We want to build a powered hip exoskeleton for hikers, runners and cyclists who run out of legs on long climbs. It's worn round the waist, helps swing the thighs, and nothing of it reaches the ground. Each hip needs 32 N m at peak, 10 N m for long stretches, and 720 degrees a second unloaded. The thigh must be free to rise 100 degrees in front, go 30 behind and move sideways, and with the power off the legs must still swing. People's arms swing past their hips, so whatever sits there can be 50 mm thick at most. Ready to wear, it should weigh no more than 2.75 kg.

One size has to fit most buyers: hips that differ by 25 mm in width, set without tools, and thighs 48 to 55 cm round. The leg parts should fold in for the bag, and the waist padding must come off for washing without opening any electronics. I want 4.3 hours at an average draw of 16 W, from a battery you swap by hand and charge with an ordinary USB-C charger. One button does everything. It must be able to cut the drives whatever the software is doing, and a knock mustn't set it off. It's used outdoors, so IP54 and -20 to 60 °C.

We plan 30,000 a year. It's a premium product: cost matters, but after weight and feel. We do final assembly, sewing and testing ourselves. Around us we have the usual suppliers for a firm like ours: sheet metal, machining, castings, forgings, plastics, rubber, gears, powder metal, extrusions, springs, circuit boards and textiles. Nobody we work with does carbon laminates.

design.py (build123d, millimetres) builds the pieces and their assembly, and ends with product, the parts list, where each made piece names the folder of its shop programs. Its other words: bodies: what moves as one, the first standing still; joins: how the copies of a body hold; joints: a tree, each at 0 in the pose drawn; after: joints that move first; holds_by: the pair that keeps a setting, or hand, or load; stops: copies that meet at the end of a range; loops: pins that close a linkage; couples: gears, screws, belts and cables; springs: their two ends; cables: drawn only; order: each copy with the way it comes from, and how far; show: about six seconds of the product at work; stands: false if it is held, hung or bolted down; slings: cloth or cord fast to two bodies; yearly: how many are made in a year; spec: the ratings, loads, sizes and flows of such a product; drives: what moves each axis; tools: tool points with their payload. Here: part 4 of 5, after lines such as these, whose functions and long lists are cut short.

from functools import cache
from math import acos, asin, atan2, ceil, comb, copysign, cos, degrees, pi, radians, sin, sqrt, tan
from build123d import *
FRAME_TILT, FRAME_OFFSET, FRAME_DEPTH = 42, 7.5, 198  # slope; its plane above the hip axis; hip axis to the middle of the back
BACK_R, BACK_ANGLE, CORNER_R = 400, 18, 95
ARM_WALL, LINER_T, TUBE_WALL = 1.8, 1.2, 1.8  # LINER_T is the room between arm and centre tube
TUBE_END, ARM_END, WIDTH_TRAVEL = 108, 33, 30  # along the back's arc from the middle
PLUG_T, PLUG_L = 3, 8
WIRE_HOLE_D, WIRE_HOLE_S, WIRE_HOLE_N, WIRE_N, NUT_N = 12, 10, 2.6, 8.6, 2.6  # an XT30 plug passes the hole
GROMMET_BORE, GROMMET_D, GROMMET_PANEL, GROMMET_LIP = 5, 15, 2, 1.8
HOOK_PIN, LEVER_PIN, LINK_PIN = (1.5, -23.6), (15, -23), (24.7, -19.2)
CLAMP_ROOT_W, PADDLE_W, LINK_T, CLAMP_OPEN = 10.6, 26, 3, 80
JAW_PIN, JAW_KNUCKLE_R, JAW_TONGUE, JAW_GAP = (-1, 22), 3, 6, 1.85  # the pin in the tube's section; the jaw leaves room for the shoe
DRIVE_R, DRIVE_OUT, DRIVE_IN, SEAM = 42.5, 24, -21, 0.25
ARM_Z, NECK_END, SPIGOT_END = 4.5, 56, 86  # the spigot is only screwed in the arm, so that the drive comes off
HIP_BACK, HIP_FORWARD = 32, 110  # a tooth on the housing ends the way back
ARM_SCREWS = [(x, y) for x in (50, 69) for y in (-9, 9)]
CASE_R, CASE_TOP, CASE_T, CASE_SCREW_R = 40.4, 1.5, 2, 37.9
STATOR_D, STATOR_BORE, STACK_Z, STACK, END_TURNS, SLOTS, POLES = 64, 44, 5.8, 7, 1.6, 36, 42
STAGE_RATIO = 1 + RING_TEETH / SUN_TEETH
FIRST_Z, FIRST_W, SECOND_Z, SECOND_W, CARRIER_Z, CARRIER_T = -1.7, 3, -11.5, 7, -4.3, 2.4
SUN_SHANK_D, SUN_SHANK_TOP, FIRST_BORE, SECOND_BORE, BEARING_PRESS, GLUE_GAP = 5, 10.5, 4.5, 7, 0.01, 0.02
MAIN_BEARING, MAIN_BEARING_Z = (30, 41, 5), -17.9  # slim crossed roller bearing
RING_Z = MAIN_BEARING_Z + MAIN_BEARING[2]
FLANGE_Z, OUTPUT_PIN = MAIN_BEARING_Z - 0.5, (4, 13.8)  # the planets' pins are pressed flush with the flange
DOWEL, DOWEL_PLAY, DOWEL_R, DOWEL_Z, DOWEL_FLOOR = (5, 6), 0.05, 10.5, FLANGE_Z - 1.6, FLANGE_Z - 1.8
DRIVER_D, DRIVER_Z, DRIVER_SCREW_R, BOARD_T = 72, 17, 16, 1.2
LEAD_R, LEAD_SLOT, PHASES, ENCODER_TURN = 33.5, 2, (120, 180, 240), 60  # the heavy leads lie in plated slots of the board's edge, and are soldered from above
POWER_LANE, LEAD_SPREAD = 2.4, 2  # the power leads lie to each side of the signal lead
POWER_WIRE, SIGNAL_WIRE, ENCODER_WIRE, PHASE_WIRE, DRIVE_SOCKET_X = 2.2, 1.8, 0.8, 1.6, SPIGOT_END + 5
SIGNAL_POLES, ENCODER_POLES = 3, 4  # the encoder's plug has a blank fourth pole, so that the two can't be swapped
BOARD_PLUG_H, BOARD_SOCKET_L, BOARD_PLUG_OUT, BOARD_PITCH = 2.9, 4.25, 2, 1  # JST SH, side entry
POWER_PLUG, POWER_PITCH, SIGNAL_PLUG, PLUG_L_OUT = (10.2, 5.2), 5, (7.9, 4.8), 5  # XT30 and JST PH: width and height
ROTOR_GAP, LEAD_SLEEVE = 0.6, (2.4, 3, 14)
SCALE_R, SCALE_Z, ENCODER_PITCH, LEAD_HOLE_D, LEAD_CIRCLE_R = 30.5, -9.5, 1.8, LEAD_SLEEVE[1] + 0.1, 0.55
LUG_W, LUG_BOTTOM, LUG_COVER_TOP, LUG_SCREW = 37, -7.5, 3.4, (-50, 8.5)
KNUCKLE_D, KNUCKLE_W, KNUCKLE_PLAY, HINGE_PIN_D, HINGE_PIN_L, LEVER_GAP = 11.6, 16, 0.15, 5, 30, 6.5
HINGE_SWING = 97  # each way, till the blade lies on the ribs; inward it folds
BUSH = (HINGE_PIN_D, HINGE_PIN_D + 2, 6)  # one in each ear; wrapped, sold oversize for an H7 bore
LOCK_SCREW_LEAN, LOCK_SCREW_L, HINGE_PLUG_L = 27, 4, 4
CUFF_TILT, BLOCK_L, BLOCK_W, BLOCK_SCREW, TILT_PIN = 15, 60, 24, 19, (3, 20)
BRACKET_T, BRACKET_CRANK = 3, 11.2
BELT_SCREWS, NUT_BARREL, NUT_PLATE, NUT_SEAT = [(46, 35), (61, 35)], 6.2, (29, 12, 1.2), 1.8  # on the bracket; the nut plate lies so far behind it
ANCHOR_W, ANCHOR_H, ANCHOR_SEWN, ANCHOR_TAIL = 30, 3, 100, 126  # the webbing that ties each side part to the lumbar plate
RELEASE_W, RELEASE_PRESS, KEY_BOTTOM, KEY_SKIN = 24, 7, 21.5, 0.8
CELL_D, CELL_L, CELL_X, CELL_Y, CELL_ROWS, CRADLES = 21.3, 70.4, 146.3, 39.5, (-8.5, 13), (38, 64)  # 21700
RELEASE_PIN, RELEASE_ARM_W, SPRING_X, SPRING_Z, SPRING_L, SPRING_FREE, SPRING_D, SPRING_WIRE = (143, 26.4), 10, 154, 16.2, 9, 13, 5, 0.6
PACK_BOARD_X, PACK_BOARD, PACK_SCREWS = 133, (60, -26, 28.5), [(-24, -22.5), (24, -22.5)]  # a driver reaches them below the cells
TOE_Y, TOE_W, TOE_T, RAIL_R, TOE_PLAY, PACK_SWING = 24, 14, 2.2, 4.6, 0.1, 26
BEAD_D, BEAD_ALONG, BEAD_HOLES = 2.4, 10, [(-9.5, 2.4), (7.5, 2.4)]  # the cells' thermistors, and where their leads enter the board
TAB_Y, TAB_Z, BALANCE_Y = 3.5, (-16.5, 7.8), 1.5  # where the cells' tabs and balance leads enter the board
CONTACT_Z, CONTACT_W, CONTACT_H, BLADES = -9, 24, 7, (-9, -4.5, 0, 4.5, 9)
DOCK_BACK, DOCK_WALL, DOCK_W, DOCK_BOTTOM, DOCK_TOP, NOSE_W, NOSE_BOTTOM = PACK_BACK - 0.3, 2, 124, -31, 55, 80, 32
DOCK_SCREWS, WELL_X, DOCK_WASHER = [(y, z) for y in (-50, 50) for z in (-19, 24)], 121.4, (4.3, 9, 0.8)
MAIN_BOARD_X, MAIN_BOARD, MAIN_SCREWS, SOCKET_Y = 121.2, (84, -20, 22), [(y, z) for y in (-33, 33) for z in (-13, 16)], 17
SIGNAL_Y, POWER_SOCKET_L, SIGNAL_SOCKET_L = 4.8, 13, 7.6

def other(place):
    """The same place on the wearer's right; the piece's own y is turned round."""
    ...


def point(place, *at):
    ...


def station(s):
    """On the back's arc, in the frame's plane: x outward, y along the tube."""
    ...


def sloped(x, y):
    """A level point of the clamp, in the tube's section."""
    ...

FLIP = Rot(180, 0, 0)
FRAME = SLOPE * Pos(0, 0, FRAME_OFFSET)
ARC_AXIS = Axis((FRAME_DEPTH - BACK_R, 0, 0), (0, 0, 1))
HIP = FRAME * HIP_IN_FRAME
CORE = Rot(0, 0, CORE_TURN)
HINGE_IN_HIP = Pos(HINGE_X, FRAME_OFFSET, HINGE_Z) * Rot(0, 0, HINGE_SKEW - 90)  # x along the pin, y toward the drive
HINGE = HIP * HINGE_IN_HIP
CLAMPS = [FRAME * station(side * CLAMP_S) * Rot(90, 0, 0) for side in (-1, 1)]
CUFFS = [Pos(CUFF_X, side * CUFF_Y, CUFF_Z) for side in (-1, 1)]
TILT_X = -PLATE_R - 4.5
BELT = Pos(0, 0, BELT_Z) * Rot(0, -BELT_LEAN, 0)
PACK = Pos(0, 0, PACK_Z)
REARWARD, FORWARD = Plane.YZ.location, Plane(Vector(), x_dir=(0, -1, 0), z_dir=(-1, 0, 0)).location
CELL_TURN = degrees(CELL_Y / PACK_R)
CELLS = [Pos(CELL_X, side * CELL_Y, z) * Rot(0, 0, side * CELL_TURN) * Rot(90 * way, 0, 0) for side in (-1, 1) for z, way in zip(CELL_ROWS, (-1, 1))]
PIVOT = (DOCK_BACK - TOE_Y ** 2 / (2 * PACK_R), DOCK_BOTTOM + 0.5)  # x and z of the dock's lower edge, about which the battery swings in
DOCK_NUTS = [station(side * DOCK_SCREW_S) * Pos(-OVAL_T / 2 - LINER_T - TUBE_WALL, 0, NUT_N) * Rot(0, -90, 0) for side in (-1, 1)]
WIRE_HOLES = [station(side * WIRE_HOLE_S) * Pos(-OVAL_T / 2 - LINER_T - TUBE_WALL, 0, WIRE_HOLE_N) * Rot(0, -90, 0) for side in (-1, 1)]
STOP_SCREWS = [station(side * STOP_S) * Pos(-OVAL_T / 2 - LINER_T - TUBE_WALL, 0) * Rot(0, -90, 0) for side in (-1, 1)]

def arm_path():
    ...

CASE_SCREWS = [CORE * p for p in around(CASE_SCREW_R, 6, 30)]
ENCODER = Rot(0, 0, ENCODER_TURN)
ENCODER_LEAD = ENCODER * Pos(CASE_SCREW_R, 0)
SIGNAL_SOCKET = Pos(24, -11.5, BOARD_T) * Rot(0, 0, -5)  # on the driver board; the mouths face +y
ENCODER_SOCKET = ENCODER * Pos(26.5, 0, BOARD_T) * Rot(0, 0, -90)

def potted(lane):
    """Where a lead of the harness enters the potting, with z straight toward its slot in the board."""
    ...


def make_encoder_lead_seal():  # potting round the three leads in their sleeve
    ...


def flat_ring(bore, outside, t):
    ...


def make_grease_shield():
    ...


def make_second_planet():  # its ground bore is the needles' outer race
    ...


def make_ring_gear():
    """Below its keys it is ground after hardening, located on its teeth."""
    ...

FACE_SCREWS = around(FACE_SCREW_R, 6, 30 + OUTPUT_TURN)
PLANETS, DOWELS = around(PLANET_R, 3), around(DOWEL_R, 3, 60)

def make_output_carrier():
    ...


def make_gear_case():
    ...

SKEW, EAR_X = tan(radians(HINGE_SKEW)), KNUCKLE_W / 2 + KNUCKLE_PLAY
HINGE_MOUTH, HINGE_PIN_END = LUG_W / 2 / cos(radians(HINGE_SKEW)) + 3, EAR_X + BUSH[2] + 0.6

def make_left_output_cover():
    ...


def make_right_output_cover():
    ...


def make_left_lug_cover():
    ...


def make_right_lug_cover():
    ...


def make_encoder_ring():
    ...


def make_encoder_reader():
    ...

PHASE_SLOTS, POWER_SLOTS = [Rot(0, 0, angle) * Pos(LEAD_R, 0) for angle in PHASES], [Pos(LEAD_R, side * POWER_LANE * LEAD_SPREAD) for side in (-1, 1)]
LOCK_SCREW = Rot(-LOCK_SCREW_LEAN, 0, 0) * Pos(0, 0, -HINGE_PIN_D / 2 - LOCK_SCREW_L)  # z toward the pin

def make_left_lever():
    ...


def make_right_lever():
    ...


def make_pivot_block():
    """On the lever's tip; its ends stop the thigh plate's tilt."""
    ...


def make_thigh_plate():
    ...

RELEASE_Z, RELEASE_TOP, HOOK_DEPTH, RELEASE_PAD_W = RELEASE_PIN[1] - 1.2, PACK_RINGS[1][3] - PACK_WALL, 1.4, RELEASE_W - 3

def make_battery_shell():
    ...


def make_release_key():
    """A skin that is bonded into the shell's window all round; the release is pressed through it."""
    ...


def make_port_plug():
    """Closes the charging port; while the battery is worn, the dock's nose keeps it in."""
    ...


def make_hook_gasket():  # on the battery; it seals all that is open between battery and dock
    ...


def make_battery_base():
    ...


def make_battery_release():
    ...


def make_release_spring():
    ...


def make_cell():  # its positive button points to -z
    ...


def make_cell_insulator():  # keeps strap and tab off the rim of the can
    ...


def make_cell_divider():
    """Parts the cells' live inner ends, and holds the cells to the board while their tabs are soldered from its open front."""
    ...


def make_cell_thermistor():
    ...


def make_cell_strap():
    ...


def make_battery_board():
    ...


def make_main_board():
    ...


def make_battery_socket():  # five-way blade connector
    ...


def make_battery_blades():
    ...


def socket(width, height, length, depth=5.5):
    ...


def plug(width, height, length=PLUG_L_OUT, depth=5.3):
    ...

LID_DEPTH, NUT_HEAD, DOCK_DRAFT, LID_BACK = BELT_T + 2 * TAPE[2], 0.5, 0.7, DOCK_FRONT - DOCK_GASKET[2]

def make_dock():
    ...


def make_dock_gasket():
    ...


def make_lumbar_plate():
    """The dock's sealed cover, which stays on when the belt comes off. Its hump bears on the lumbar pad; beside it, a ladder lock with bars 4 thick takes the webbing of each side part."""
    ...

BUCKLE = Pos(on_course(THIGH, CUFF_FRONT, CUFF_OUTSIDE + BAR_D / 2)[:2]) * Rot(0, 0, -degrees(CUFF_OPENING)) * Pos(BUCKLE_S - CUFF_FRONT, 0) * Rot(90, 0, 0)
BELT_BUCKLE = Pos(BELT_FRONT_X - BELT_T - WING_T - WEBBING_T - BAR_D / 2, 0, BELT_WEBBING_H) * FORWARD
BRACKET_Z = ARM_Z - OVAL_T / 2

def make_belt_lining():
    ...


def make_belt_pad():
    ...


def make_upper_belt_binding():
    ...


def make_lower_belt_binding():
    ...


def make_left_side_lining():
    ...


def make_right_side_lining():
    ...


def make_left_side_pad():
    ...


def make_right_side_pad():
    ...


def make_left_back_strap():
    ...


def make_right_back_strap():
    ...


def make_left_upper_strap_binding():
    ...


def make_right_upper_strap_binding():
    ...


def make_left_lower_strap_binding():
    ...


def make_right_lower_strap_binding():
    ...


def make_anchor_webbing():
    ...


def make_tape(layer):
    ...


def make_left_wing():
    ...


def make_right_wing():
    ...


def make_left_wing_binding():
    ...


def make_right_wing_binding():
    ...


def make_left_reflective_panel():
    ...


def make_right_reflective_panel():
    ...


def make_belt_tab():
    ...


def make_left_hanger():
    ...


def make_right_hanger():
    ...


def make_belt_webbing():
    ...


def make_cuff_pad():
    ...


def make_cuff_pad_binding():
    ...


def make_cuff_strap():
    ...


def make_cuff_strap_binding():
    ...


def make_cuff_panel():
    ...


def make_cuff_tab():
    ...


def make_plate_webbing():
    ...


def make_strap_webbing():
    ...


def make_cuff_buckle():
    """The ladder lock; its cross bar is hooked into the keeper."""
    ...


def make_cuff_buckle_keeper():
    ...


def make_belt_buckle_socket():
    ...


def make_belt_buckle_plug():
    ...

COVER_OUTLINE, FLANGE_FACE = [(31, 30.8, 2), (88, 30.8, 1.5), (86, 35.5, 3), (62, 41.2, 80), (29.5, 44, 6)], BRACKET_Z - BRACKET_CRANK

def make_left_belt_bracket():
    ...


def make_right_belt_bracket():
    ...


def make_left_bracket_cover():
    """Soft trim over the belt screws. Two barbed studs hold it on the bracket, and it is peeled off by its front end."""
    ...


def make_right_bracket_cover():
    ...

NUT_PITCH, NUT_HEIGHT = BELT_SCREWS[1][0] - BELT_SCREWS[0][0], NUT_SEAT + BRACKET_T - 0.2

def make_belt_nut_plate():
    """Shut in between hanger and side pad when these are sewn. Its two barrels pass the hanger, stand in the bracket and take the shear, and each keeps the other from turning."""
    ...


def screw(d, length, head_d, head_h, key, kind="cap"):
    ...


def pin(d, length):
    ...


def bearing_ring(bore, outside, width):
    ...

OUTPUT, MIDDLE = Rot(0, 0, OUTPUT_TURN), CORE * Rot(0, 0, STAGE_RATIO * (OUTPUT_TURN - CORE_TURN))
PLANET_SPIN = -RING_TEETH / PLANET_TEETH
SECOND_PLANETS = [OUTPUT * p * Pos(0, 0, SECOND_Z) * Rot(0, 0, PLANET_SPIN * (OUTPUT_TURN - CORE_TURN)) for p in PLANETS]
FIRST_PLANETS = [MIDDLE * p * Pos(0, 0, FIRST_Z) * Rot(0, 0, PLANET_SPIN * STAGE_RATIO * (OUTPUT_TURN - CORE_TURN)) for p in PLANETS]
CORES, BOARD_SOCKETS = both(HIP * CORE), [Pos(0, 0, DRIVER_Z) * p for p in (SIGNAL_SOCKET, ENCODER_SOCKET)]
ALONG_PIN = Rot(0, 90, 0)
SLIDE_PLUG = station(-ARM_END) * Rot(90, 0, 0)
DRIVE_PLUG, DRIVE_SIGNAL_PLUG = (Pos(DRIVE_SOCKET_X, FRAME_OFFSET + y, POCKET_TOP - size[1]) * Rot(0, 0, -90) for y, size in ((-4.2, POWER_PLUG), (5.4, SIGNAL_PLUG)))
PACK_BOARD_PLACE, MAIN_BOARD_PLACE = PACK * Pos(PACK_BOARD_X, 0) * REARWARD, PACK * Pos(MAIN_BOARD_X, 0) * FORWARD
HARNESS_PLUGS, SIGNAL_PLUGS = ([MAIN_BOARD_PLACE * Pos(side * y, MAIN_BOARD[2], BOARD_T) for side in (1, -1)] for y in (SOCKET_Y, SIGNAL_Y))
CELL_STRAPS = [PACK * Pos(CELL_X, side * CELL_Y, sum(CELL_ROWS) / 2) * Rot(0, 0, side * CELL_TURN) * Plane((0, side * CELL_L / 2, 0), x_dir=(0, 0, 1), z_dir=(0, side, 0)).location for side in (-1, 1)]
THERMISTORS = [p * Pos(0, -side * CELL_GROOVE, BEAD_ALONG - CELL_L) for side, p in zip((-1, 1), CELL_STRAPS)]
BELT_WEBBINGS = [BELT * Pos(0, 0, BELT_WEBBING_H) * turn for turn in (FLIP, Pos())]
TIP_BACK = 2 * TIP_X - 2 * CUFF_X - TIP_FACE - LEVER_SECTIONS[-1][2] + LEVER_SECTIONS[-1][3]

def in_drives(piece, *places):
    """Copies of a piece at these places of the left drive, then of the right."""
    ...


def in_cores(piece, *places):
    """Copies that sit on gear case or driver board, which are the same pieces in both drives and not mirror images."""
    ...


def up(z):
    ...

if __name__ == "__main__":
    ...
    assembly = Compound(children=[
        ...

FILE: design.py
        *in_drives(make_second_planet(), *SECOND_PLANETS),  # Second planet
        *in_drives(flat_ring(OUTPUT_PIN[0] + 0.04, SECOND_BORE, SECOND_W), *SECOND_PLANETS),  # Needle cage
        *in_drives(pin(*OUTPUT_PIN), *[OUTPUT * p * up(FLANGE_Z) for p in PLANETS]),  # Second planet pin
        *in_drives(pin(*DOWEL), *[OUTPUT * p * up(DOWEL_Z) for p in DOWELS]),  # Output dowel
        *in_drives(make_output_carrier(), OUTPUT),  # Output carrier
        *in_drives(make_ring_gear(), CORE * up(RING_Z)),  # Ring gear
        *in_drives(make_grease_shield(), up(CASE_TOP)),  # Grease shield
        *in_drives(bearing_ring(MAIN_BEARING[0], 35.3, MAIN_BEARING[2]), up(MAIN_BEARING_Z)),  # Output bearing inner ring
        *in_drives(bearing_ring(35.5, *MAIN_BEARING[1:]), up(MAIN_BEARING_Z)),  # Output bearing outer ring
        *in_drives(make_gear_case(), CORE),  # Gear case
        *in_drives(screw(2.5, 6, 4.5, 2.5, 2), *[p * up(CASE_TOP - CASE_T) * FLIP for p in CASE_SCREWS]),  # Gear case screw
        *in_cores(make_encoder_reader(), ENCODER * up(CASE_TOP - CASE_T)),  # Output encoder reader
        *in_cores(flat_ring(*LEAD_SLEEVE), ENCODER_LEAD * up(CASE_TOP - CASE_T)),  # Encoder lead sleeve
        *in_cores(make_encoder_lead_seal(), ENCODER_LEAD * up(CASE_TOP - CASE_T)),  # Encoder lead seal
        *in_drives(make_encoder_ring(), up(SCALE_Z)),  # Output encoder ring
        HIP * make_left_output_cover(),  # Left output cover-1
        other(HIP) * make_right_output_cover(),  # Right output cover-1
        *in_drives(screw(3, 8, 6.7, 0, 2, "sunk"), *[p * up(DRIVE_IN + 0.05) * FLIP for p in FACE_SCREWS]),  # Output screw
        HIP * make_left_lug_cover(),  # Left lug cover-1
        other(HIP) * make_right_lug_cover(),  # Right lug cover-1
        *in_drives(screw(2.2, 6.5, 4.2, 1.8, 1.5, "button"), Pos(*LUG_SCREW, LUG_BOTTOM + 1.5) * FLIP),  # Lug cover screw
        HIP * make_left_belt_bracket(),  # Left belt bracket-1
        other(HIP) * make_right_belt_bracket(),  # Right belt bracket-1
        HIP * make_left_bracket_cover(),  # Left bracket cover-1
        other(HIP) * make_right_bracket_cover(),  # Right bracket cover-1
        *in_drives(screw(4, 10, 7, 4, 3), *[Pos(x, FRAME_OFFSET + y, BRACKET_Z - BRACKET_T) * FLIP for x, y in ARM_SCREWS]),  # Arm screw
        *in_drives(screw(4, 6, 7.6, 2.2, 2.5, "button"), *[Pos(*at, FLANGE_FACE) for at in BELT_SCREWS]),  # Belt screw
        *in_drives(make_belt_nut_plate(), Pos(BELT_SCREWS[0][0] + NUT_PITCH / 2, BELT_SCREWS[0][1], FLANGE_FACE - BRACKET_T - NUT_SEAT)),  # Belt nut plate
        *in_drives(flat_ring(BUSH[0] + 0.04, *BUSH[1:]), *[HINGE_IN_HIP * Pos(x, 0) * ALONG_PIN for x in (-EAR_X - BUSH[2], EAR_X)]),  # Hinge bush
        *in_drives(pin(HINGE_PIN_D, HINGE_PIN_L), HINGE_IN_HIP * Pos(HINGE_PIN_END - HINGE_PIN_L, 0) * ALONG_PIN),  # Hinge pin
        *in_drives(screw(6, HINGE_PLUG_L, 6, 0, 3, "set"), HINGE_IN_HIP * Pos(HINGE_PIN_END + 0.3 + HINGE_PLUG_L, 0) * ALONG_PIN),  # Hinge set screw
        make_left_lever(),  # Left lever-1
        make_right_lever(),  # Right lever-1
        *in_drives(screw(3, LOCK_SCREW_L, 5.7, 1.65, 2, "button"), HINGE_IN_HIP * LOCK_SCREW * FLIP),  # Pin lock screw
        *[p * make_pivot_block() for p in CUFFS],  # Pivot block
        *[p * Pos(TIP_BACK, 0, side * BLOCK_SCREW) * FORWARD * screw(2.9, 13, 5.5, 2.4, 2, "button") for p in CUFFS for side in (-1, 1)],  # Pivot block screw
        *[p * Pos(TILT_X, TILT_PIN[1] / 2) * Rot(90, 0, 0) * pin(*TILT_PIN) for p in CUFFS],  # Tilt pin
        *[p * make_thigh_plate() for p in CUFFS],  # Thigh plate
        *[p * make_cuff_pad() for p in CUFFS],  # Cuff pad
        *[p * make_cuff_pad_binding() for p in CUFFS],  # Cuff pad binding
        *[p * make_cuff_strap() for p in CUFFS],  # Cuff strap
        *[p * make_cuff_strap_binding() for p in CUFFS],  # Cuff strap binding
        *[p * make_cuff_panel() for p in CUFFS],  # Cuff panel
        *[p * make_cuff_tab() for p in CUFFS],  # Cuff tab
        *[p * make_plate_webbing() for p in CUFFS],  # Plate webbing
        *[p * make_strap_webbing() for p in CUFFS],  # Strap webbing
        *[p * BUCKLE * make_cuff_buckle() for p in CUFFS],  # Cuff buckle
        *[p * BUCKLE * make_cuff_buckle_keeper() for p in CUFFS],  # Cuff buckle keeper
        BELT * make_belt_lining(),  # Belt lining-1
        BELT * make_belt_pad(),  # Belt pad-1
        BELT * make_upper_belt_binding(),  # Upper belt binding-1
        BELT * make_lower_belt_binding(),  # Lower belt binding-1
        BELT * make_tape(0),  # Loop tape-1
        BELT * make_tape(1),  # Hook tape-1
        BELT * make_left_side_lining(),  # Left side lining-1
        BELT * make_right_side_lining(),  # Right side lining-1
        BELT * make_left_side_pad(),  # Left side pad-1
        BELT * make_right_side_pad(),  # Right side pad-1
        BELT * make_left_back_strap(),  # Left back strap-1
        BELT * make_right_back_strap(),  # Right back strap-1
        BELT * make_left_upper_strap_binding(),  # Left upper strap binding-1
        BELT * make_right_upper_strap_binding(),  # Right upper strap binding-1
        BELT * make_left_lower_strap_binding(),  # Left lower strap binding-1
        BELT * make_right_lower_strap_binding(),  # Right lower strap binding-1
        *[BELT * Pos(0, 0, ANCHOR_H) * turn * make_anchor_webbing() for turn in (FLIP, Pos())],  # Anchor webbing
        BELT * make_left_wing(),  # Left wing-1
        BELT * make_right_wing(),  # Right wing-1
        BELT * make_left_wing_binding(),  # Left wing binding-1
        BELT * make_right_wing_binding(),  # Right wing binding-1
        BELT * make_left_reflective_panel(),  # Left reflective panel-1
        BELT * make_right_reflective_panel(),  # Right reflective panel-1
        BELT * make_belt_tab(),  # Belt tab-1
        BELT * make_left_hanger(),  # Left hanger-1
        BELT * make_right_hanger(),  # Right hanger-1
        *[p * make_belt_webbing() for p in BELT_WEBBINGS],  # Belt webbing
        BELT * BELT_BUCKLE * make_belt_buckle_socket(),  # Belt buckle socket-1
        BELT * BELT_BUCKLE * make_belt_buckle_plug(),  # Belt buckle plug-1
        PACK * make_dock(),  # Dock-1
        *[FRAME * p * up(1.25 * DOCK_WALL) * flat_ring(*DOCK_WASHER) for p in DOCK_NUTS],  # Dock washer
        *[FRAME * p * up(1.25 * DOCK_WALL + DOCK_WASHER[2]) * screw(4, 12, 7, 4, 3) for p in DOCK_NUTS],  # Dock screw
        PACK * make_lumbar_plate(),  # Lumbar plate-1
        PACK * Pos(LID_BACK, 0) * REARWARD * make_dock_gasket(),  # Dock gasket-1
        *[PACK * Pos(WELL_X + 1.8, y, z) * REARWARD * screw(2.9, 9.5, 5.5, 2.4, 2, "button") for y, z in DOCK_SCREWS],  # Lumbar screw
        MAIN_BOARD_PLACE * make_main_board(),  # Main board-1
        *[MAIN_BOARD_PLACE * Pos(*at, BOARD_T) * screw(2.2, 6.5, 4.2, 1.8, 1.5, "button") for at in MAIN_SCREWS],  # Main board screw
        *[p * socket(*POWER_PLUG, POWER_SOCKET_L) for p in HARNESS_PLUGS],  # Harness socket
        *[p * plug(*POWER_PLUG) for p in HARNESS_PLUGS],  # Harness plug
        *[p * socket(*SIGNAL_PLUG, SIGNAL_SOCKET_L) for p in SIGNAL_PLUGS],  # Harness signal socket
        *[p * plug(*SIGNAL_PLUG) for p in SIGNAL_PLUGS],  # Harness signal plug
        PACK * Pos(MAIN_BOARD_X, 0, CONTACT_Z) * REARWARD * make_battery_blades(),  # Battery blades-1
        PACK * Pos(PACK_BOARD_X, 0, CONTACT_Z) * FORWARD * make_battery_socket(),  # Battery socket-1
        PACK * make_battery_base(),  # Battery base-1
        PACK * make_battery_shell(),  # Battery shell-1
        PACK_BOARD_PLACE * make_battery_board(),  # Battery board-1
        *[PACK_BOARD_PLACE * Pos(*at, BOARD_T) * screw(2.2, 6.5, 4.2, 1.8, 1.5, "button") for at in PACK_SCREWS],  # Battery board screw
        *[PACK * p * make_cell() for p in CELLS],  # Cell
        *[PACK * p * up(-CELL_L / 2) * make_cell_insulator() for p in CELLS],  # Cell insulator
        *[p * make_cell_strap() for p in CELL_STRAPS],  # Cell strap
        *[p * make_cell_thermistor() for p in THERMISTORS],  # Cell thermistor
        PACK * make_cell_divider(),  # Cell divider-1
        PACK * make_release_key(),  # Release key-1
        PACK * make_port_plug(),  # Port plug-1
        PACK * make_hook_gasket(),  # Hook gasket-1
        PACK * make_battery_release(),  # Battery release-1
        PACK * Pos(RELEASE_PIN[0], 7, RELEASE_PIN[1]) * Rot(90, 0, 0) * pin(2, 14),  # Release pin-1
        PACK * Pos(SPRING_X, 0, SPRING_Z) * make_release_spring(),  # Release spring-1
    ])


# ---- Product. Places and ways are worked out for the left side (0) and mirrored for the right (1).
SIDES, STAGES = ("left", "right"), ("first", "second")
GREY, DARK, BLACK = "#5a595c paint", "#3c3b3e plastic", "#29292a plastic"
BLACK_CLOTH, NAVY_CLOTH, SILVER_CLOTH, ORANGE_CLOTH = "#1c1b1c fabric", "#1e2230 fabric", "#c2c1c5 fabric", "#f4642a fabric"
MADE = {
    ("aluminium 6061-T6", GREY): ["Centre tube", "Arm tube", "Left lever", "Right lever"],
    ("aluminium A380", GREY): ["Left motor housing", "Right motor housing"],
    ("aluminium A380", "#48474a paint"): ["Left output cover", "Right output cover", "Clamp lever"],
    ("aluminium A380", "#29292a paint"): ["Left belt bracket", "Right belt bracket"],
    ("aluminium A380", "aluminium"): ["Gear case", "Rotor hub"],
    ("stainless steel 420", "#48474a paint"): ["Left clamp collar", "Right clamp collar", "Clamp jaw"],
    ("stainless steel 420", "stainless steel"): ["Clamp link"],
    ("stainless steel 316", "stainless steel"): ["Belt nut plate"],
    ("case-hardening steel 16MnCr5", "steel"): ["Sun pinion", "Second sun", "Second planet"],
    ("alloy steel 42CrMo4", "steel"): ["Output carrier"],
    ("sintered steel", "steel"): ["Ring gear", "First planet", "Middle carrier"],
    ("PA6-GF30", BLACK): ["Dock", "Lumbar plate", "Pivot block"],
    ("PA6", BLACK): ["Outer liner", "Inner liner", "Slide plug", "Thigh plate"],
    ("PC-ABS", DARK): ["Left cap", "Right cap"],
    ("PC-ABS", "#5a595c plastic"): ["Left lug cover", "Right lug cover"],
    ("PC-ABS V0", "#303031 plastic"): ["Battery shell", "Battery base", "Cell divider"],
    ("acetal (POM)", "#303031 plastic"): ["Battery release"],
    ("silicone", "#3c3b3e rubber"): ["Thermal pad"],
    ("foam", "#3c3b3e rubber"): ["Cap gasket", "Hook gasket", "Dock gasket"],  # closed-cell EPDM
    ("TPU", "#303031 rubber"): ["Release key", "Port plug"],
    ("TPU", "#5a595c rubber"): ["Left bracket cover", "Right bracket cover"],
    ("TPU", "#3c3b3e translucent plastic"): ["Power button"],
    ("PET", BLACK): ["Grease shield", "Cell insulator"],
    ("copper", "copper"): ["Cell strap"],
    ("stainless steel 304", "stainless steel"): ["Release spring", "Clamp shoe"],
    ("FR4", "green"): ["Driver board", "Main board", "Battery board"],
    ("fabric", BLACK_CLOTH): ["Belt lining", "Upper belt binding", "Lower belt binding", "Left side lining", "Right side lining", "Left wing binding", "Right wing binding", "Belt webbing", "Anchor webbing",
                              "Left upper strap binding", "Right upper strap binding", "Left lower strap binding", "Right lower strap binding",
                              "Cuff pad", "Cuff pad binding", "Cuff strap binding", "Plate webbing", "Strap webbing"],
    ("fabric", "#2b292a fabric"): ["Cuff strap"],
    ("fabric", NAVY_CLOTH): ["Belt pad", "Left side pad", "Right side pad", "Left back strap", "Right back strap", "Left wing", "Right wing", "Left hanger", "Right hanger"],
    ("fabric", SILVER_CLOTH): ["Left reflective panel", "Right reflective panel"],
    ("fabric", "#98979d fabric"): ["Cuff panel"],
    ("fabric", ORANGE_CLOTH): ["Belt tab", "Cuff tab"],
}
STANDARD = {
    "Link pin": "ISO2338 2.5x10", "Release pin": "ISO2338 2x14", "Dock washer": "ISO7089 M4",
    "Rotor bearing inner ring": "BEARING 688", "Rotor bearing outer ring": "BEARING 688",
}
SCREWS = {  # stainless; those that go into metal have a thread-locking patch
    "Driver screw": "ISO4762 M2x4", "Gear case screw": "ISO4762 M2.5x6", "Output screw": "ISO10642 M3x8", "Arm screw": "ISO4762 M4x10", "Dock screw": "ISO4762 M4x12", "Hinge set screw": "ISO4026 M6x4",
    "Pin lock screw": "ISO7380 M3x4", "Belt screw": "ISO7380 M4x6", "Lug cover screw": "TAPPING 2.2x6.5", "Main board screw": "TAPPING 2.2x6.5", "Battery board screw": "TAPPING 2.2x6.5",
    "Width stop screw": "ISO7380 M4x5", "Clamp adjusting screw": "ISO4026 M4x4", "Pivot block screw": "TAPPING 2.9x13", "Lumbar screw": "TAPPING 2.9x9.5",
}
STATOR = "frameless brushless motor 6407, stator, 36 slots, 0.045 N m/A, 14.4 V 400 W peak"
OUTPUT_BEARING, BELT_CLASP, POTTING = "crossed roller bearing 30 x 41 x 5, sealed", "side-release buckle 38 mm, with a ladder lock in each half", "RTV silicone potting compound"
CUFF_CLASP, HOOK_AND_LOOP = "two-part hook buckle with ladder lock 30 mm", "hook-and-loop tape 50 mm, adhesive hook and sew-on loop"
UNITS = {  # what it is sold as, material, finish, grams
    "Stator stack": (STATOR, "electrical steel", "steel", 48), "Stator winding": (STATOR, "copper", "copper", 38),
    "Rotor ring": ("frameless brushless motor 6407, rotor, 42 magnets", "steel", "nickel", 29),
    "Encoder magnet": ("diametrically magnetised disc magnet 6 x 2.5, N35H", "magnet NdFeB", "nickel", 0.5),
    "Output bearing inner ring": (OUTPUT_BEARING, "bearing steel", "steel", 10), "Output bearing outer ring": (OUTPUT_BEARING, "bearing steel", "steel", 11),
    "Needle cage": ("needle roller and cage bearing K4x7x7", "bearing steel", "steel", 0.7),
    "Planet bush": ("wrapped composite bush 3 x 4.5 x 3", "steel", "bronze", 0.2),
    "First planet pin": ("hardened bearing roller 3 x 5, DIN 5402", "bearing steel", "steel", 0.3), "Second planet pin": ("hardened bearing needle 4 x 13.8, DIN 5402", "bearing steel", "steel", 1.4),
    "Output dowel": ("hardened bearing roller 5 x 6, DIN 5402", "bearing steel", "steel", 0.9),
    "Output encoder ring": ("magnetic ring 64 x 58 x 1.5 for an absolute encoder", "ferrite", "black rubber", 3),
    "Output encoder reader": ("absolute off-axis magnetic encoder head, 3.3 V, PWM", "PBT", "black plastic", 2),
    "Encoder lead sleeve": ("rigid glass-epoxy tube 3 x 2.4, 14 long", "FR4", "green", 0.1),
    "Encoder lead seal": (POTTING, "silicone", "black rubber", 0.01), "Power switch": ("tactile switch 4.2 x 3.2, surface-mount, 1.6 N", "PA6", "black plastic", 0.1),
    "Left harness strain relief": (POTTING, "silicone", "black rubber", 1.2), "Right harness strain relief": (POTTING, "silicone", "black rubber", 1.2),
    "Grommet": ("slit rubber grommet for a 12 mm hole, 12 x 5, 2 mm panel", "rubber", "black rubber", 0.9), "Cable tie": ("cable tie 2.5 mm", "PA6", "black plastic", 0.1),
    "Hinge pin": ("hardened dowel pin 5 m6 x 30, ISO 8734, martensitic stainless steel", "stainless steel 420", "stainless steel", 4.6),
    "Collar pin": ("coiled spring pin 2.5 x 14, ISO 8750", "stainless steel 420", "stainless steel", 0.4), "Jaw pin": ("coiled spring pin 2.5 x 12, ISO 8750", "stainless steel 420", "stainless steel", 0.3),
    "Tilt pin": ("grooved pin 3 x 20, half-length centre grooves, ISO 8743", "stainless steel 304", "stainless steel", 1.1),
    "Hinge bush": ("wrapped composite bush 5 x 7 x 6", "steel", "bronze", 0.8),
    "Hook tape": (HOOK_AND_LOOP, "fabric", BLACK_CLOTH, 0.7), "Loop tape": (HOOK_AND_LOOP, "fabric", BLACK_CLOTH, 0.6),
    "Rivet nut": ("short rivet nut M4 x 8, small head", "steel", "zinc steel", 1),
    "Clinch nut": ("self-clinching flush nut M4, stainless, for a 7.4 mm hole", "stainless steel 304", "stainless steel", 0.4),
    "Cell": ("lithium-ion cell 21700, 3.6 V 5 Ah 18 Wh, 60 A peak", "steel", "#3f7d5a plastic", 70),
    "Cell thermistor": ("NTC thermistor 10k, epoxy bead on insulated leads", "epoxy", "black plastic", 0.1),
    "Battery socket": ("five-way blade battery socket, 60 A peak", "PA6", "black plastic", 3), "Battery blades": ("five-way blade battery header, 60 A peak", "PA6", "black plastic", 2),
    **{f"{end}{kind} {half}": (sold, "PA6", "black plastic", grams) for end in ("Harness", "Drive") for half in ("socket", "plug")
       for kind, sold, grams in (("", "XT30 connector, 30 A peak", 1.2), (" signal", "JST PH connector, 3 poles", 0.3))},
    **{f"{which} {half}": (f"JST SH connector, {poles} poles, side entry", "PA6", "white plastic", 0.1) for which, poles in (("Board", SIGNAL_POLES), ("Encoder", ENCODER_POLES)) for half in ("socket", "plug")},
    "Cuff buckle": (CUFF_CLASP, "acetal", DARK, 3), "Cuff buckle keeper": (CUFF_CLASP, "acetal", DARK, 2),
    "Belt buckle socket": (BELT_CLASP, "acetal", BLACK, 9), "Belt buckle plug": (BELT_CLASP, "acetal", BLACK, 8),
}


def thread(d, pitch, start, end):
    return {"male": False, "d": d, "pitch": pitch, "from": list(start), "to": list(end)}

def pieces():
    table = {name: {"folder": name.lower().replace(" ", "_"), "material": material, "finish": finish} for (material, finish), names in MADE.items() for name in names}
    table |= {name: {"bought": sold, **({"finish": "stainless steel"} if name.endswith("pin") else {})} for name, sold in STANDARD.items()}
    table |= {name: {"bought": sold, "material": "stainless steel 304", "finish": "blackened steel"} for name, sold in SCREWS.items()}
    table |= {name: dict(zip(("bought", "material", "finish", "grams"), unit)) for name, unit in UNITS.items()}
    table["Rivet nut"]["threads"] = [thread(4, 0.7, (0, 0, -3.5), (0, 0, -8))]
    table["Clinch nut"]["threads"] = [thread(4, 0.7, (0, 0, 0), (0, 0, TUBE_WALL))]
    table["Grommet"]["flexible"] = True
    return table


def of(side, name, count=1):
    """The copies of a piece on one side; a piece with a left and a right form is named without its capital."""
    return [f"{SIDES[side].capitalize()} {name}-1"] if name[0].islower() else [f"{name}-{side * count + k + 1}" for k in range(count)]


def one(side, name):
    return of(side, name)[0]


def every(name, count):
    return of(0, name, count)


def spot(place, *at, side=0):
    x, y, z = point(place, *at)
    return [round(v, 3) for v in (x, -y if side else y, z)]


def way(place, *along, side=0):
    x, y, z = (point(place, *along) - place.position).normalized()
    return [round(v, 6) for v in (x, -y if side else y, z)]


def turning(place, *along, side=0):
    """An axis about which both sides turn alike."""
    return [-v if side else v for v in way(place, *along, side=side)]


def planet_bodies(side):
    return [(f"{SIDES[side]} {stage} planet {k + 1}", stage, k) for stage in STAGES for k in range(3)]


# Belt and cuffs are drawn buckled and in the wearer's shape; the buckles open, and the webbing, which only runs through their ladder locks, sets the cuffs to 440 to 620 mm and the belt to 870 to 1060
CUFF_PIECES = ["Thigh plate", "Cuff pad", "Cuff pad binding", "Cuff strap", "Cuff strap binding", "Cuff panel", "Cuff tab", "Plate webbing", "Strap webbing", "Cuff buckle", "Cuff buckle keeper"]


def side_bodies(side):
    name, c = SIDES[side], lambda *names: [copy for n in names for copy in (of(side, *n) if isinstance(n, tuple) else of(side, n))]
    bodies = {
        f"{name} clamp lever": c("Clamp lever", "Link pin"), f"{name} clamp link": c("Clamp link"), f"{name} clamp jaw": c("Clamp jaw", "Jaw pin", ("Clamp adjusting screw", 2)),
        f"{name} arm": c("Arm tube", "Slide plug", "motor housing", "cap", "Cap gasket", "Thermal pad", "Driver board", "Board socket", "Board plug", "Encoder socket", "Encoder plug", ("Driver screw", 3), "Stator stack", "Stator winding", ("Rotor bearing outer ring", 2),
                         "Ring gear", "Grease shield", "Output bearing outer ring", "Gear case", ("Gear case screw", 6), "Output encoder reader", "Encoder lead sleeve", "Encoder lead seal", "harness strain relief", "belt bracket", "bracket cover",
                         "Drive socket", "Drive plug", "Drive signal socket", "Drive signal plug", ("Arm screw", 4), ("Belt screw", 2), "Belt nut plate") + ["Power button-1", "Power switch-1"] * side,
        f"{name} rotor": c("Rotor ring", "Rotor hub", "Encoder magnet", ("Rotor bearing inner ring", 2), "Sun pinion"),
        f"{name} middle carrier": c("Middle carrier", "Second sun", ("First planet pin", 3)),
        f"{name} output": c("Output carrier", ("Second planet pin", 3), ("Output dowel", 3), "Output bearing inner ring", "output cover", "Output encoder ring", ("Output screw", 6), "lug cover", "Lug cover screw", ("Hinge bush", 2), "Hinge set screw"),
        f"{name} lever": c("lever", "Hinge pin", "Pin lock screw", "Pivot block", ("Pivot block screw", 2), "Tilt pin"),
        f"{name} cuff": c(*CUFF_PIECES),
    }
    for body, stage, k in planet_bodies(side):
        bodies[body] = [of(side, piece, 3)[k] for piece in (("First planet", "Planet bush") if stage == "first" else ("Second planet", "Needle cage"))]
    return bodies


def side_joins(side):
    single = [("Slide plug", "Arm tube", "glue"), ("Link pin", "Clamp lever", "press"), ("Jaw pin", "Clamp jaw", "press"), ("Outer liner", "clamp collar", "snap"), ("Clamp shoe", "Inner liner", "glue"), ("cap", "motor housing", "snap"), ("bracket cover", "belt bracket", "snap"),
              ("Stator stack", "motor housing", "glue"), ("Rotor ring", "Rotor hub", "glue"), ("Sun pinion", "Rotor hub", "press"), ("Second sun", "Middle carrier", "press"), ("Encoder magnet", "Rotor hub", "glue"), ("Ring gear", "Gear case", "glue"),
              ("Grease shield", "Gear case", "glue"), ("Output bearing outer ring", "Gear case", "press"), ("Output bearing inner ring", "Output carrier", "press"), ("Output encoder reader", "Gear case", "glue"),
              ("Encoder lead sleeve", "Gear case", "glue"), ("Encoder lead seal", "Encoder lead sleeve", "glue"), ("harness strain relief", "motor housing", "glue"), ("Drive socket", "motor housing", "glue"), ("Drive signal socket", "motor housing", "glue"),
              ("Gear case", "motor housing", "glue"),  # a flange sealant in the pilot, which parts by hand; the screws hold
              ("Output encoder ring", "output cover", "glue"), ("Hinge pin", "lever", "press"), ("Tilt pin", "Pivot block", "press"),
              ("Cuff pad", "Thigh plate", "sew"), ("Cuff pad binding", "Cuff pad", "sew"), ("Cuff strap", "Cuff pad", "sew"), ("Cuff strap binding", "Cuff strap", "sew"), ("Cuff panel", "Cuff strap", "sew"),
              ("Cuff tab", "Cuff strap", "sew"), ("Plate webbing", "Thigh plate", "sew"), ("Strap webbing", "Cuff strap", "sew"), ("Cuff buckle keeper", "Plate webbing", "sew"),
              *[(layer, "side pad", "sew") for layer in ("side lining", "wing binding", "back strap", "wing", "hanger")], ("reflective panel", "wing", "sew"), ("Belt webbing", "wing", "sew"),
              *[(layer, "back strap", "sew") for layer in ("upper strap binding", "lower strap binding", "Anchor webbing")]]
    several = [("Collar pin", 2, "clamp collar"), ("Rotor bearing inner ring", 2, "Rotor hub"), ("First planet pin", 3, "Middle carrier"),
               ("Second planet pin", 3, "Output carrier"), ("Output dowel", 3, "Output carrier"), ("Hinge bush", 2, "output cover")]
    return [*[[one(side, a), one(side, b), how] for a, b, how in single], *[[a, one(side, b), "press"] for name, count, b in several for a in of(side, name, count)],
            *[[one(side, name), one(side, "Driver board"), "solder"] for name in ("Board socket", "Encoder socket")],
            *[[ring, one(side, "motor housing"), "glue"] for ring in of(side, "Rotor bearing outer ring", 2)], *[[bush, wheel, "press"] for bush, wheel in zip(of(side, "Planet bush", 3), of(side, "First planet", 3))],
            *[[one(side, name), "Centre tube-1", how] for name, how in (("Rivet nut", "crimp"), ("Clinch nut", "crimp"), ("clamp collar", "glue"))],
            *[[one(side, name), "Main board-1", "solder"] for name in ("Harness socket", "Harness signal socket")],
            *[[cell, one(side, "Cell strap"), "weld"] for cell in of(side, "Cell", 2)], *[[cell, "Battery base-1", "glue"] for cell in of(side, "Cell", 2)],
            *[[ring, cell, "glue"] for ring, cell in zip(of(side, "Cell insulator", 2), of(side, "Cell", 2))], [of(side, "Cell", 2)[side], "Cell divider-1", "glue"], [one(side, "Cell thermistor"), of(side, "Cell", 2)[0], "glue"]]


WIDTH_TURN = degrees(WIDTH_TRAVEL / BACK_R)


def side_joints(side):
    name, hip_axis = SIDES[side], turning(HIP, 0, 0, -1, side=side)
    hinge = lambda joint, on, moves, at, axis, **more: {"name": f"{name} {joint}", "type": "hinge", "on": on if on == "frame" else f"{name} {on}", "moves": f"{name} {moves}", "at": at, "axis": axis, **more}
    joints = [
        hinge("clamp", "frame", "clamp lever", spot(CLAMPS[side], *sloped(*LEVER_PIN)), way(CLAMPS[side], 0, 0, -1), range=[0, CLAMP_OPEN],
              holds_by="hand"),  # open, it swings; shut, the link's pull holds it past centre against its stop
        hinge("clamp link", "clamp lever", "clamp link", spot(CLAMPS[side], *sloped(*LINK_PIN)), way(CLAMPS[side], 0, 0, -1)),
        hinge("clamp jaw", "frame", "clamp jaw", spot(CLAMPS[side], *JAW_PIN), way(CLAMPS[side], 0, 0, -1)),
        hinge("width", "frame", "arm", spot(FRAME, *ARC_AXIS.position), turning(FRAME, 0, 0, -1, side=side), range=[0, round(WIDTH_TURN, 2)], after={f"{name} clamp": CLAMP_OPEN},
              holds_by=[one(side, "Inner liner"), one(side, "Arm tube")]),
        hinge("hip", "arm", "output", spot(HIP, 0, 0, side=side), hip_axis, range=[-HIP_BACK, HIP_FORWARD]),
        hinge("rotor", "arm", "rotor", spot(HIP, 0, 0, STACK_Z, side=side), hip_axis),
        hinge("middle carrier", "arm", "middle carrier", spot(HIP, 0, 0, CARRIER_Z, side=side), hip_axis),
        hinge("side hinge", "output", "lever", spot(HINGE, 0, 0, side=side), turning(HINGE, -1, 0, 0, side=side), range=[-HINGE_SWING, HINGE_SWING], holds_by="hand",
              after={f"{name} hip": 45, f"{SIDES[1 - side]} hip": -30}),  # it folds across in front of the belt and the other leg; worn, the thigh holds it and the cuff's tilt
        hinge("cuff tilt", "lever", "cuff", spot(CUFFS[side], TILT_X, 0), [0, 1, 0], range=[-CUFF_TILT, CUFF_TILT], holds_by="hand"),
    ]
    for body, stage, k in planet_bodies(side):
        on, places = ("middle carrier", FIRST_PLANETS) if stage == "first" else ("output", SECOND_PLANETS)
        joints.append(hinge(f"{stage} planet {k + 1}", on, f"{stage} planet {k + 1}", spot(HIP * places[k], 0, 0, side=side), hip_axis))
    return joints


def side_couples(side):
    name, ring = SIDES[side], one(side, "Ring gear")
    couple = lambda follows, drive, ratio, *between: {"follows": follows, "drive": f"{name} {drive}", "ratio": ratio, "between": list(between), "planet": True}
    return [couple(f"{name} middle carrier", "hip", STAGE_RATIO, one(side, "Second sun"), of(side, "Second planet", 3)[0]),
            couple(f"{name} rotor", "middle carrier", STAGE_RATIO, one(side, "Sun pinion"), of(side, "First planet", 3)[0]),
            *[couple(body, "middle carrier" if stage == "first" else "hip", PLANET_SPIN, of(side, f"{stage.capitalize()} planet", 3)[k], ring) for body, stage, k in planet_bodies(side)]]


def side_stops(side):
    stop = lambda joint, at, *names: {"joint": f"{SIDES[side]} {joint}", "at": at, "between": [one(side, n) for n in names]}
    return [stop("width", 0, "Slide plug", "Rivet nut"), stop("width", round(WIDTH_TURN, 2), "Arm tube", "Width stop screw"), stop("clamp", 0, "Clamp lever", "clamp collar"),
            stop("hip", -HIP_BACK, "output cover", "motor housing"),
            *[stop("side hinge", at, "lever", "output cover") for at in (-HINGE_SWING, HINGE_SWING)],
            *[stop("cuff tilt", at, "Thigh plate", "Pivot block") for at in (-CUFF_TILT, CUFF_TILT)]]


def put(copies, direction=None, travel=30, **more):
    return {"put": [copies] if isinstance(copies, str) else copies, **({"from": direction, "travel": travel} if direction else {}), **more}


def group(name, steps, *how, **more):
    return [{"group": name, "steps": steps}, put("@" + name, *how, **more)]


def drive_steps(side):
    """Motor and gearing go into the housing from its inner side, the board and the cap from the outer."""
    name, c, inner, outer = SIDES[side], lambda *n: of(side, *n), way(HIP, 0, 0, -1, side=side), way(HIP, 0, 0, 1, side=side)
    rings = lambda bearing, count: [list(pair) for pair in zip(c(f"{bearing} inner ring", count), c(f"{bearing} outer ring", count))]
    planets = [step for k in range(3) for step in group(f"{name} first planet {k + 1}", [put(c("First planet", 3)[k]), put(c("Planet bush", 3)[k], outer, 10)], outer, 10)]
    return [
        put(c("motor housing")), *[put(c(f"{which} socket") + c(f"{which} plug"), inner, 20) for which in ("Drive", "Drive signal")], put(c("harness strain relief"), in_place="poured"),
        *[put(pair, inner, 25) for pair in rings("Rotor bearing", 2)[::-1]], put(c("Stator stack") + c("Stator winding"), inner, 25),
        *group(f"{name} rotor", [put(c("Rotor hub")), put(c("Rotor ring"), outer, 20), put(c("Sun pinion"), inner, 20), put(c("Encoder magnet"), outer, 10)], inner, 25),
        *group(f"{name} gearing", [
            put(c("Gear case")), put(rings("Output bearing", 1)[0], outer, 25),
            *group(f"{name} output carrier", [put(c("Output carrier")), put(c("Second planet pin", 3), outer, 20), put(c("Output dowel", 3), inner, 10)], outer, 25),
            put(c("Ring gear"), outer, 20), put(c("Needle cage", 3), outer, 20), put(c("Second planet", 3), outer, 20),
            *group(f"{name} middle carrier", [put(c("Middle carrier")), put(c("Second sun"), inner, 10), put(c("First planet pin", 3), outer, 10), *planets], outer, 20),
            put(c("Grease shield"), outer, 10), put(c("Output encoder reader"), inner, 20), put(c("Encoder lead sleeve"), outer, 10), put(c("Encoder lead seal"), in_place="poured")], inner, 20),
        put(c("Gear case screw", 6), inner, 25),
        *group(f"{name} output cover", [put(c("output cover")), put(c("Output encoder ring"), outer, 20), *[put(bush, way(HINGE, -1, 0, 0, side=side), 40) for bush in c("Hinge bush", 2)[::-1]]], inner, 30), put(c("Output screw", 6), inner, 12),
        put(c("lug cover"), outer, 25), put(c("Lug cover screw"), inner, 12),
        put(c("Thermal pad") + c("Cap gasket"), outer, 10),
        *group(f"{name} board", [put(c("Driver board")), put(c("Board socket") + c("Encoder socket") + ["Power switch-1"] * side, outer, 10)], outer, 10), put(c("Driver screw", 3), outer, 10),
        *[put(copy, way(CORES[side] * place, 0, 1, 0), 4) for copy, place in zip(c("Board plug") + c("Encoder plug"), BOARD_SOCKETS)],
        *(group("right cap", [put("Right cap-1"), put("Power button-1", outer, 10)], outer, 12) if side else [put(c("cap"), outer, 12)]),
    ]


def arm_steps(side):
    """Collar and liners go on the centre tube; the arm slides in with the tested harness in it, and its stop screw keeps it. Drive and harness are plugged before the arm's mouth, and the drive is screwed on."""
    name, c, inner, along = SIDES[side], lambda *n: of(side, *n), way(HIP, 0, 0, -1, side=side), way(CLAMPS[0], 0, 0, 1, side=side)
    round_back = lambda angle: {"at": spot(FRAME, *ARC_AXIS.position), "axis": turning(FRAME, 0, 0, -1, side=side), "angle": angle}
    front = way(CLAMPS[side], -1, 0, 0)
    return [
        put(c("clamp collar"), along, 15), put(c("Outer liner"), along, 10, turn=round_back(14)),
        *group(f"{name} inner liner", [put(c("Inner liner")), put(c("Clamp shoe"), front, 10)], along, 10, turn=round_back(14)),
        *group(f"{name} arm", [put(c("Arm tube")), put(c("Slide plug"), way(FRAME * SLIDE_PLUG, 0, 0, -1, side=side), 15)], along, 10, turn=round_back(14.5)),
        put(c("Width stop screw"), way(FRAME * STOP_SCREWS[side], 0, 0, 1), 10),
        *group(f"{name} clamp jaw", [put(c("Clamp jaw")), put(c("Clamp adjusting screw", 2), front, 12)], front, 20),
        *group(f"{name} clamp lever", [put(c("Clamp lever")), put(c("Clamp link"), way(CLAMPS[side], *sloped(0, -1)), 20), put(c("Link pin"), along, 20)], way(CLAMPS[side], 0, -1, 0), 60),
        put(c("Collar pin", 2) + c("Jaw pin"), along, 25),
        *group(f"{name} drive", drive_steps(side), way(HIP, -1, 0, 0, side=side), 50), put(c("belt bracket"), inner, 25), put(c("Arm screw", 4), inner, 15)]


def leg_steps(side):
    name, c = SIDES[side], lambda *n: of(side, *n)
    sewn = [put(c("Cuff pad")), *[put(c(piece), in_place="wound") for piece in CUFF_PIECES[2:7]], put(c("Thigh plate"), [-1, 0, 0], 40), put(c("Cuff buckle") + c("Cuff buckle keeper"), [0, -1, 0], 20),
            *[put(c(piece), in_place="threaded") for piece in ("Plate webbing", "Strap webbing")]]
    return [*group(f"{name} lever", [
        put(c("lever")), put(c("Pivot block"), [1, 0, 0], 20), put(c("Pivot block screw", 2), [-1, 0, 0], 15), *group(f"{name} cuff", sewn, [1, 0, 0], 20), put(c("Tilt pin"), [0, 2 * side - 1, 0], 25)], way(HINGE, 0, -1, 0, side=side), 15),
        put(c("Hinge pin"), way(HINGE, -1, 0, 0, side=side), 40), put(c("Pin lock screw"), way(HINGE * LOCK_SCREW, 0, 0, -1, side=side), 12), put(c("Hinge set screw"), way(HINGE, 1, 0, 0, side=side), 12)]


SIDE_LAYERS = ["side pad", "wing binding", "back strap", "upper strap binding", "lower strap binding", "wing", "reflective panel"]
FRONT, REAR, ABOVE, TUBE_FRONT = [-1, 0, 0], [1, 0, 0], [0, 0, 1], way(FRAME, -1, 0, 0)


def cell_steps(side):
    cells, inward = of(side, "Cell", 2), way(CELL_STRAPS[side], 0, 0, -1)
    ringed = lambda k: group(f"cell {2 * side + k + 1}", [put(cells[k]), put(of(side, "Cell insulator", 2)[k], way(CELLS[2 * side + k], 0, 0, -1), 10)], inward, 10)
    return group(f"{SIDES[side]} cells", [put(one(side, "Cell strap")), *ringed(0), *ringed(1), put(one(side, "Cell thermistor"), FRONT, 10)], way(CELLS[2 * side], 1, 0, 0), 30)


def dock_screw_steps(side):
    along = way(FRAME * DOCK_NUTS[side], 0, 0, 1)
    return [put(one(side, "Dock washer"), path=[[3 * v for v in along], [-35, 0, 0]]), put(one(side, "Dock screw"), along, 14)]


def side_belt_steps(side):
    c, inner, outer = lambda *n: of(side, *n), way(HIP, 0, 0, -1, side=side), way(HIP, 0, 0, 1, side=side)
    layers = [put(c("side lining")), *[put(layer, in_place="wound") for layer in [*map(c, SIDE_LAYERS), *[["Belt tab-1"]] * (1 - side)]], put(c("Belt nut plate"), outer, 10), put(c("hanger"), in_place="wound")]
    return [*group(f"{SIDES[side]} side of the belt", layers, inner, 8), put(c("Belt screw", 2), outer, 12), put(c("bracket cover"), outer, 30)]


def battery_steps():
    """The pack is welded shut and tested on its own; it is hung on the dock's rails and swung in, and its hook snaps over."""
    core = [put("Battery board-1"), put("Battery socket-1", FRONT, 12), put("Cell divider-1", REAR, 10), *both_sides(cell_steps)]
    return group("battery", [
        put("Battery base-1"), *group("battery core", core, REAR, 35), put(every("Battery board screw", 2), REAR, 35),
        *group("release", [put("Battery release-1"), put("Release spring-1", [0, 0, -1], 10)], path=[[0, 0, HOOK_DEPTH + 0.1], [45, 0, 0]]), put("Release pin-1", [0, 1, 0], 25),
        *group("battery shell", [put("Battery shell-1"), put("Release key-1", REAR, 10), put("Port plug-1", ABOVE, 10)], REAR, 45), put("Hook gasket-1", FRONT, 10)],
        path=[[1.3, 0, 0.9], [35, 0, 0]], turn={"at": spot(PACK, PIVOT[0], 0, PIVOT[1]), "axis": [0, 1, 0], "angle": PACK_SWING - 0.5})


def order():
    return [
        put("Centre tube-1"), *[put(one(side, nut), way(FRAME * places[side], 0, 0, 1), 12) for nut, places in (("Rivet nut", DOCK_NUTS), ("Clinch nut", STOP_SCREWS)) for side in (0, 1)],
        *arm_steps(0), *arm_steps(1), put(every("Grommet", 2), TUBE_FRONT, 10),
        put("Dock-1", TUBE_FRONT, 30), *both_sides(dock_screw_steps),
        put(every("Cable tie", 2), in_place="tied"),
        *group("main board", [put("Main board-1"), put("Battery blades-1", REAR, 10),
                              *[put([one(side, f"{which} socket"), one(side, f"{which} plug")], FRONT, 10) for side in (0, 1) for which in ("Harness", "Harness signal")]], FRONT, 30),
        put(every("Main board screw", 4), FRONT, 20),
        *group("lumbar plate", [put("Lumbar plate-1"), put("Dock gasket-1", REAR, 10)], FRONT, 20), put(every("Lumbar screw", 4), REAR, 20), *both_sides(side_belt_steps), put(every("Anchor webbing", 2), in_place="threaded"),
        *group("lumbar pad", [put("Belt lining-1"), *[put(f"{layer}-1", in_place="wound") for layer in ("Belt pad", "Upper belt binding", "Lower belt binding")], put(["Loop tape-1", "Hook tape-1"], REAR, 10)], FRONT, 30),
        put(["Belt buckle socket-1", "Belt buckle plug-1"], FRONT, 20), put(every("Belt webbing", 2), in_place="threaded"), *leg_steps(0), *leg_steps(1), *battery_steps(),
    ]


def cable(d, colour, *points):
    return {"d": d, "finish": colour, "through": [list(p) for p in points]}


def harness(side, d, colour, lane):
    """From the plug on the main board through dock, centre tube and arm, with 60 mm of slack in waves, to the drive's plug; and from its socket to the driver board."""
    arm, path, hole = f"{SIDES[side]} arm", arm_path(), FRAME * WIRE_HOLES[0]
    at = lambda body, place, p, v: (body, spot(place, *p, side=side), way(place, *v, side=side))
    in_arm = lambda s, n: at(arm, FRAME * Pos(path.position_at(1 - s / path.length)), (0, 0, n + lane), tuple(-path.tangent_at(1 - s / path.length)))
    in_drive = lambda place, p, v: at(arm, HIP * place, p, v)
    bundled = [at("frame", hole, (0.48 * lane, 0.6 if lane else -1.3, z), (0, 0, -1)) for z in (GROMMET_LIP + 3.5, -GROMMET_PANEL - GROMMET_LIP)]
    (at_board, at_drive, height), pole = ((HARNESS_PLUGS[0], DRIVE_PLUG, POWER_PLUG[1]) if lane else (SIGNAL_PLUGS[0], DRIVE_SIGNAL_PLUG, SIGNAL_PLUG[1])), lane / POWER_LANE * POWER_PITCH / 2
    between_bosses = [in_drive(Pos(), (x, FRAME_OFFSET + lane, z), (-1, 0, 0)) for x, z in ((ARM_SCREWS[-1][0], ARM_Z - 1 if lane else ARM_Z - 3.5), (NECK_END, ARM_Z - 2))]
    to_slot = [in_drive(CORE, (LEAD_R, LEAD_SPREAD * lane, DRIVER_Z + 0.4), (-0.75, 0, 1))]
    to_plug = [in_drive(CORE, (LEAD_R + 0.3, 0, DRIVER_Z), (-0.95, 0, 1)), on_board(side, SIGNAL_SOCKET, (0, BOARD_PLUG_OUT, BOARD_PLUG_H / 2), (0, -1, 0))]
    return [cable(d, colour, at("frame", at_board, (pole, PLUG_L_OUT, height / 2), (0, 1, 0)), *bundled, at("frame", FRAME * station(-WIRE_HOLE_S - 11.5), (2, 0, WIRE_N + lane), (0, -1, 0)),
                  in_arm(-0.01, WIRE_N), in_arm(PLUG_L + 2, WIRE_N), *[in_arm(34 + 23 * k, 9 * (-1) ** (k + 1)) for k in range(8)], in_drive(at_drive, (-pole, PLUG_L_OUT, height / 2), (0, -1, 0))),
            cable(d, colour, in_drive(at_drive, (-pole, -9, height / 2), (0, -1, 0)), *between_bosses, *[in_drive(potted(lane), (0, 0, z), (0, 0, 1)) for z in (0, 13)], *(to_slot if lane else to_plug))]


def in_core(side, place, p, v):
    return f"{SIDES[side]} arm", spot(CORES[side] * place, *p), way(CORES[side] * place, *v)


def on_board(side, place, p, v):
    return in_core(side, Pos(0, 0, DRIVER_Z) * place, p, v)


def drive_leads(side):
    rise = (1, 0, 1.2)
    phases = [cable(PHASE_WIRE, "copper", in_core(side, p, (-2.5, 0, STACK_Z + STACK + END_TURNS), rise), in_core(side, p, (0, 0, DRIVER_Z + 0.4), rise)) for p in PHASE_SLOTS]
    in_seal = lambda k, z: in_core(side, ENCODER_LEAD * Rot(0, 0, 120 * k), (-LEAD_CIRCLE_R, 0, z), (0, 0, 1))
    return [*phases, *[cable(ENCODER_WIRE, colour, in_core(side, ENCODER, (SCALE_R + 4, -ENCODER_PITCH * k, -4.5), (1, 0, 0)), in_seal(k, -1), in_seal(k, CASE_TOP - CASE_T + LEAD_SLEEVE[2]),
                             in_core(side, ENCODER, (LEAD_R + 1.3, -BOARD_PITCH * k, DRIVER_Z), (-1, 0, 1.1)), on_board(side, ENCODER_SOCKET, (BOARD_PITCH * (k + 0.5), BOARD_PLUG_OUT, BOARD_PLUG_H / 2), (0, -1, 0)))
                       for k, colour in ((-1, "red plastic"), (0, "white plastic"), (1, "black plastic"))]]


def cell_leads(side):
    """Tabs from the cells' inner ends, the balance lead from their strap, and the thermistor's pair."""
    at = lambda p, v: ("battery", spot(PACK, *p, side=side), way(PACK, *v, side=side))
    end, board = point(CELLS[0], 0, 0, -CELL_L / 2), PACK_BOARD_X + BOARD_T
    inner, middle = max(end, point(CELLS[0], 0, 0, CELL_L / 2), key=lambda p: p.Y), sum(CELL_ROWS) / 2
    groove = lambda y: tuple(point(Pos(CELL_X, -CELL_Y, middle) * Rot(0, 0, -CELL_TURN), 7, y))
    return [*[cable(0.5, "nickel", at((inner.X, inner.Y, z), (-1, 0.6, 0)), at((board, -TAB_Y, slot), (-1, 0, 0))) for z, slot in zip(CELL_ROWS, TAB_Z)],
            cable(1, "white plastic", at(tuple(point(Pos(CELL_X, -CELL_Y, middle) * Rot(0, 0, -CELL_TURN), 5, -CELL_L / 2)), (0.5, 1, 0)), at(groove(-20), (0.12, 1, 0)), at(groove(30), (0.12, 1, 0)),
                  at((inner.X - 2, -BALANCE_Y, middle), (-1, 0, 0)), at((board, -BALANCE_Y, middle), (-1, 0, 0))),
            *[cable(0.4, "black plastic", ("battery", spot(THERMISTORS[side], dz, 0), way(THERMISTORS[side], 0, 0, -1)), ("battery", spot(PACK, board, BEAD_HOLES[side][0] + 2 * dz, BEAD_HOLES[side][1]), FRONT)) for dz in (-0.4, 0.4)]]


def both_sides(listed):
    return [entry for side in (0, 1) for entry in listed(side)]


def stride(left, right):
    return {"move": {"left hip": left, "right hip": right}, "seconds": 0.6}


product = {
    "name": "Powered hip exoskeleton", "yearly": 30000, "pieces": pieces(),
    "bodies": {"frame": ["Centre tube-1"], **side_bodies(0), **side_bodies(1), "release": ["Battery release-1"],
               "battery": ["Battery base-1", "Battery shell-1", "Battery board-1", "Battery socket-1", "Release pin-1", "Release spring-1", "Release key-1", "Port plug-1", "Hook gasket-1", "Cell divider-1",
                           *every("Battery board screw", 2), *every("Cell", 4), *every("Cell insulator", 4), *every("Cell strap", 2), *every("Cell thermistor", 2)]},
    "joins": [*both_sides(side_joins), *[[f"{a}-1", f"{b}-1", "sew"] for a, b in (
        ("Belt lining", "Belt pad"), ("Upper belt binding", "Belt pad"), ("Lower belt binding", "Belt pad"), ("Loop tape", "Belt pad"), ("Belt tab", "Left wing"))],
        ["Hook tape-1", "Lumbar plate-1", "glue"], ["Dock gasket-1", "Lumbar plate-1", "glue"], ["Battery shell-1", "Battery base-1", "weld"],  # the case is welded by ultrasound
        ["Power button-1", "Right cap-1", "glue"], ["Power switch-1", "Driver board-2", "solder"], ["Battery blades-1", "Main board-1", "solder"], ["Battery socket-1", "Battery board-1", "solder"],
        ["Dock-1", "Centre tube-1", "glue"], ["Cell divider-1", "Battery board-1", "glue"], ["Release key-1", "Battery shell-1", "glue"], ["Port plug-1", "Battery shell-1", "snap"],
        *[[f"{name}-1", "Battery base-1", "glue"] for name in ("Release pin", "Battery socket", "Hook gasket")]],
    "joints": [*both_sides(side_joints),
               {"name": "battery", "type": "hinge", "on": "frame", "moves": "battery", "at": spot(PACK, PIVOT[0], 0, PIVOT[1]), "axis": [0, 1, 0], "range": [0, PACK_SWING], "after": {"release": RELEASE_PRESS},
                "holds_by": ["Battery release-1", "Dock-1"]},  # swung out, it hangs by its toes with its lip under the dock, and is lifted off
               {"name": "release", "type": "hinge", "on": "battery", "moves": "release", "at": spot(PACK, RELEASE_PIN[0], 0, RELEASE_PIN[1]), "axis": [0, 1, 0], "range": [0, RELEASE_PRESS]}],
    "stops": [*both_sides(side_stops), *[{"joint": "battery", "at": at, "between": ["Battery base-1", "Dock-1"]} for at in (0, PACK_SWING)],
              {"joint": "release", "at": 0, "between": ["Battery release-1", "Battery shell-1"]}, {"joint": "release", "at": RELEASE_PRESS, "between": ["Battery release-1", "Battery base-1"]}],
    "loops": [{"between": [f"{name} clamp link", f"{name} clamp jaw"], "at": spot(clamp, *sloped(*HOOK_PIN)), "axis": way(clamp, 0, 0, 1)} for name, clamp in zip(SIDES, CLAMPS)],
    "couples": both_sides(side_couples),
    "slings": [[one(side, "hanger"), "frame", f"{name} arm"] for side, name in enumerate(SIDES)],
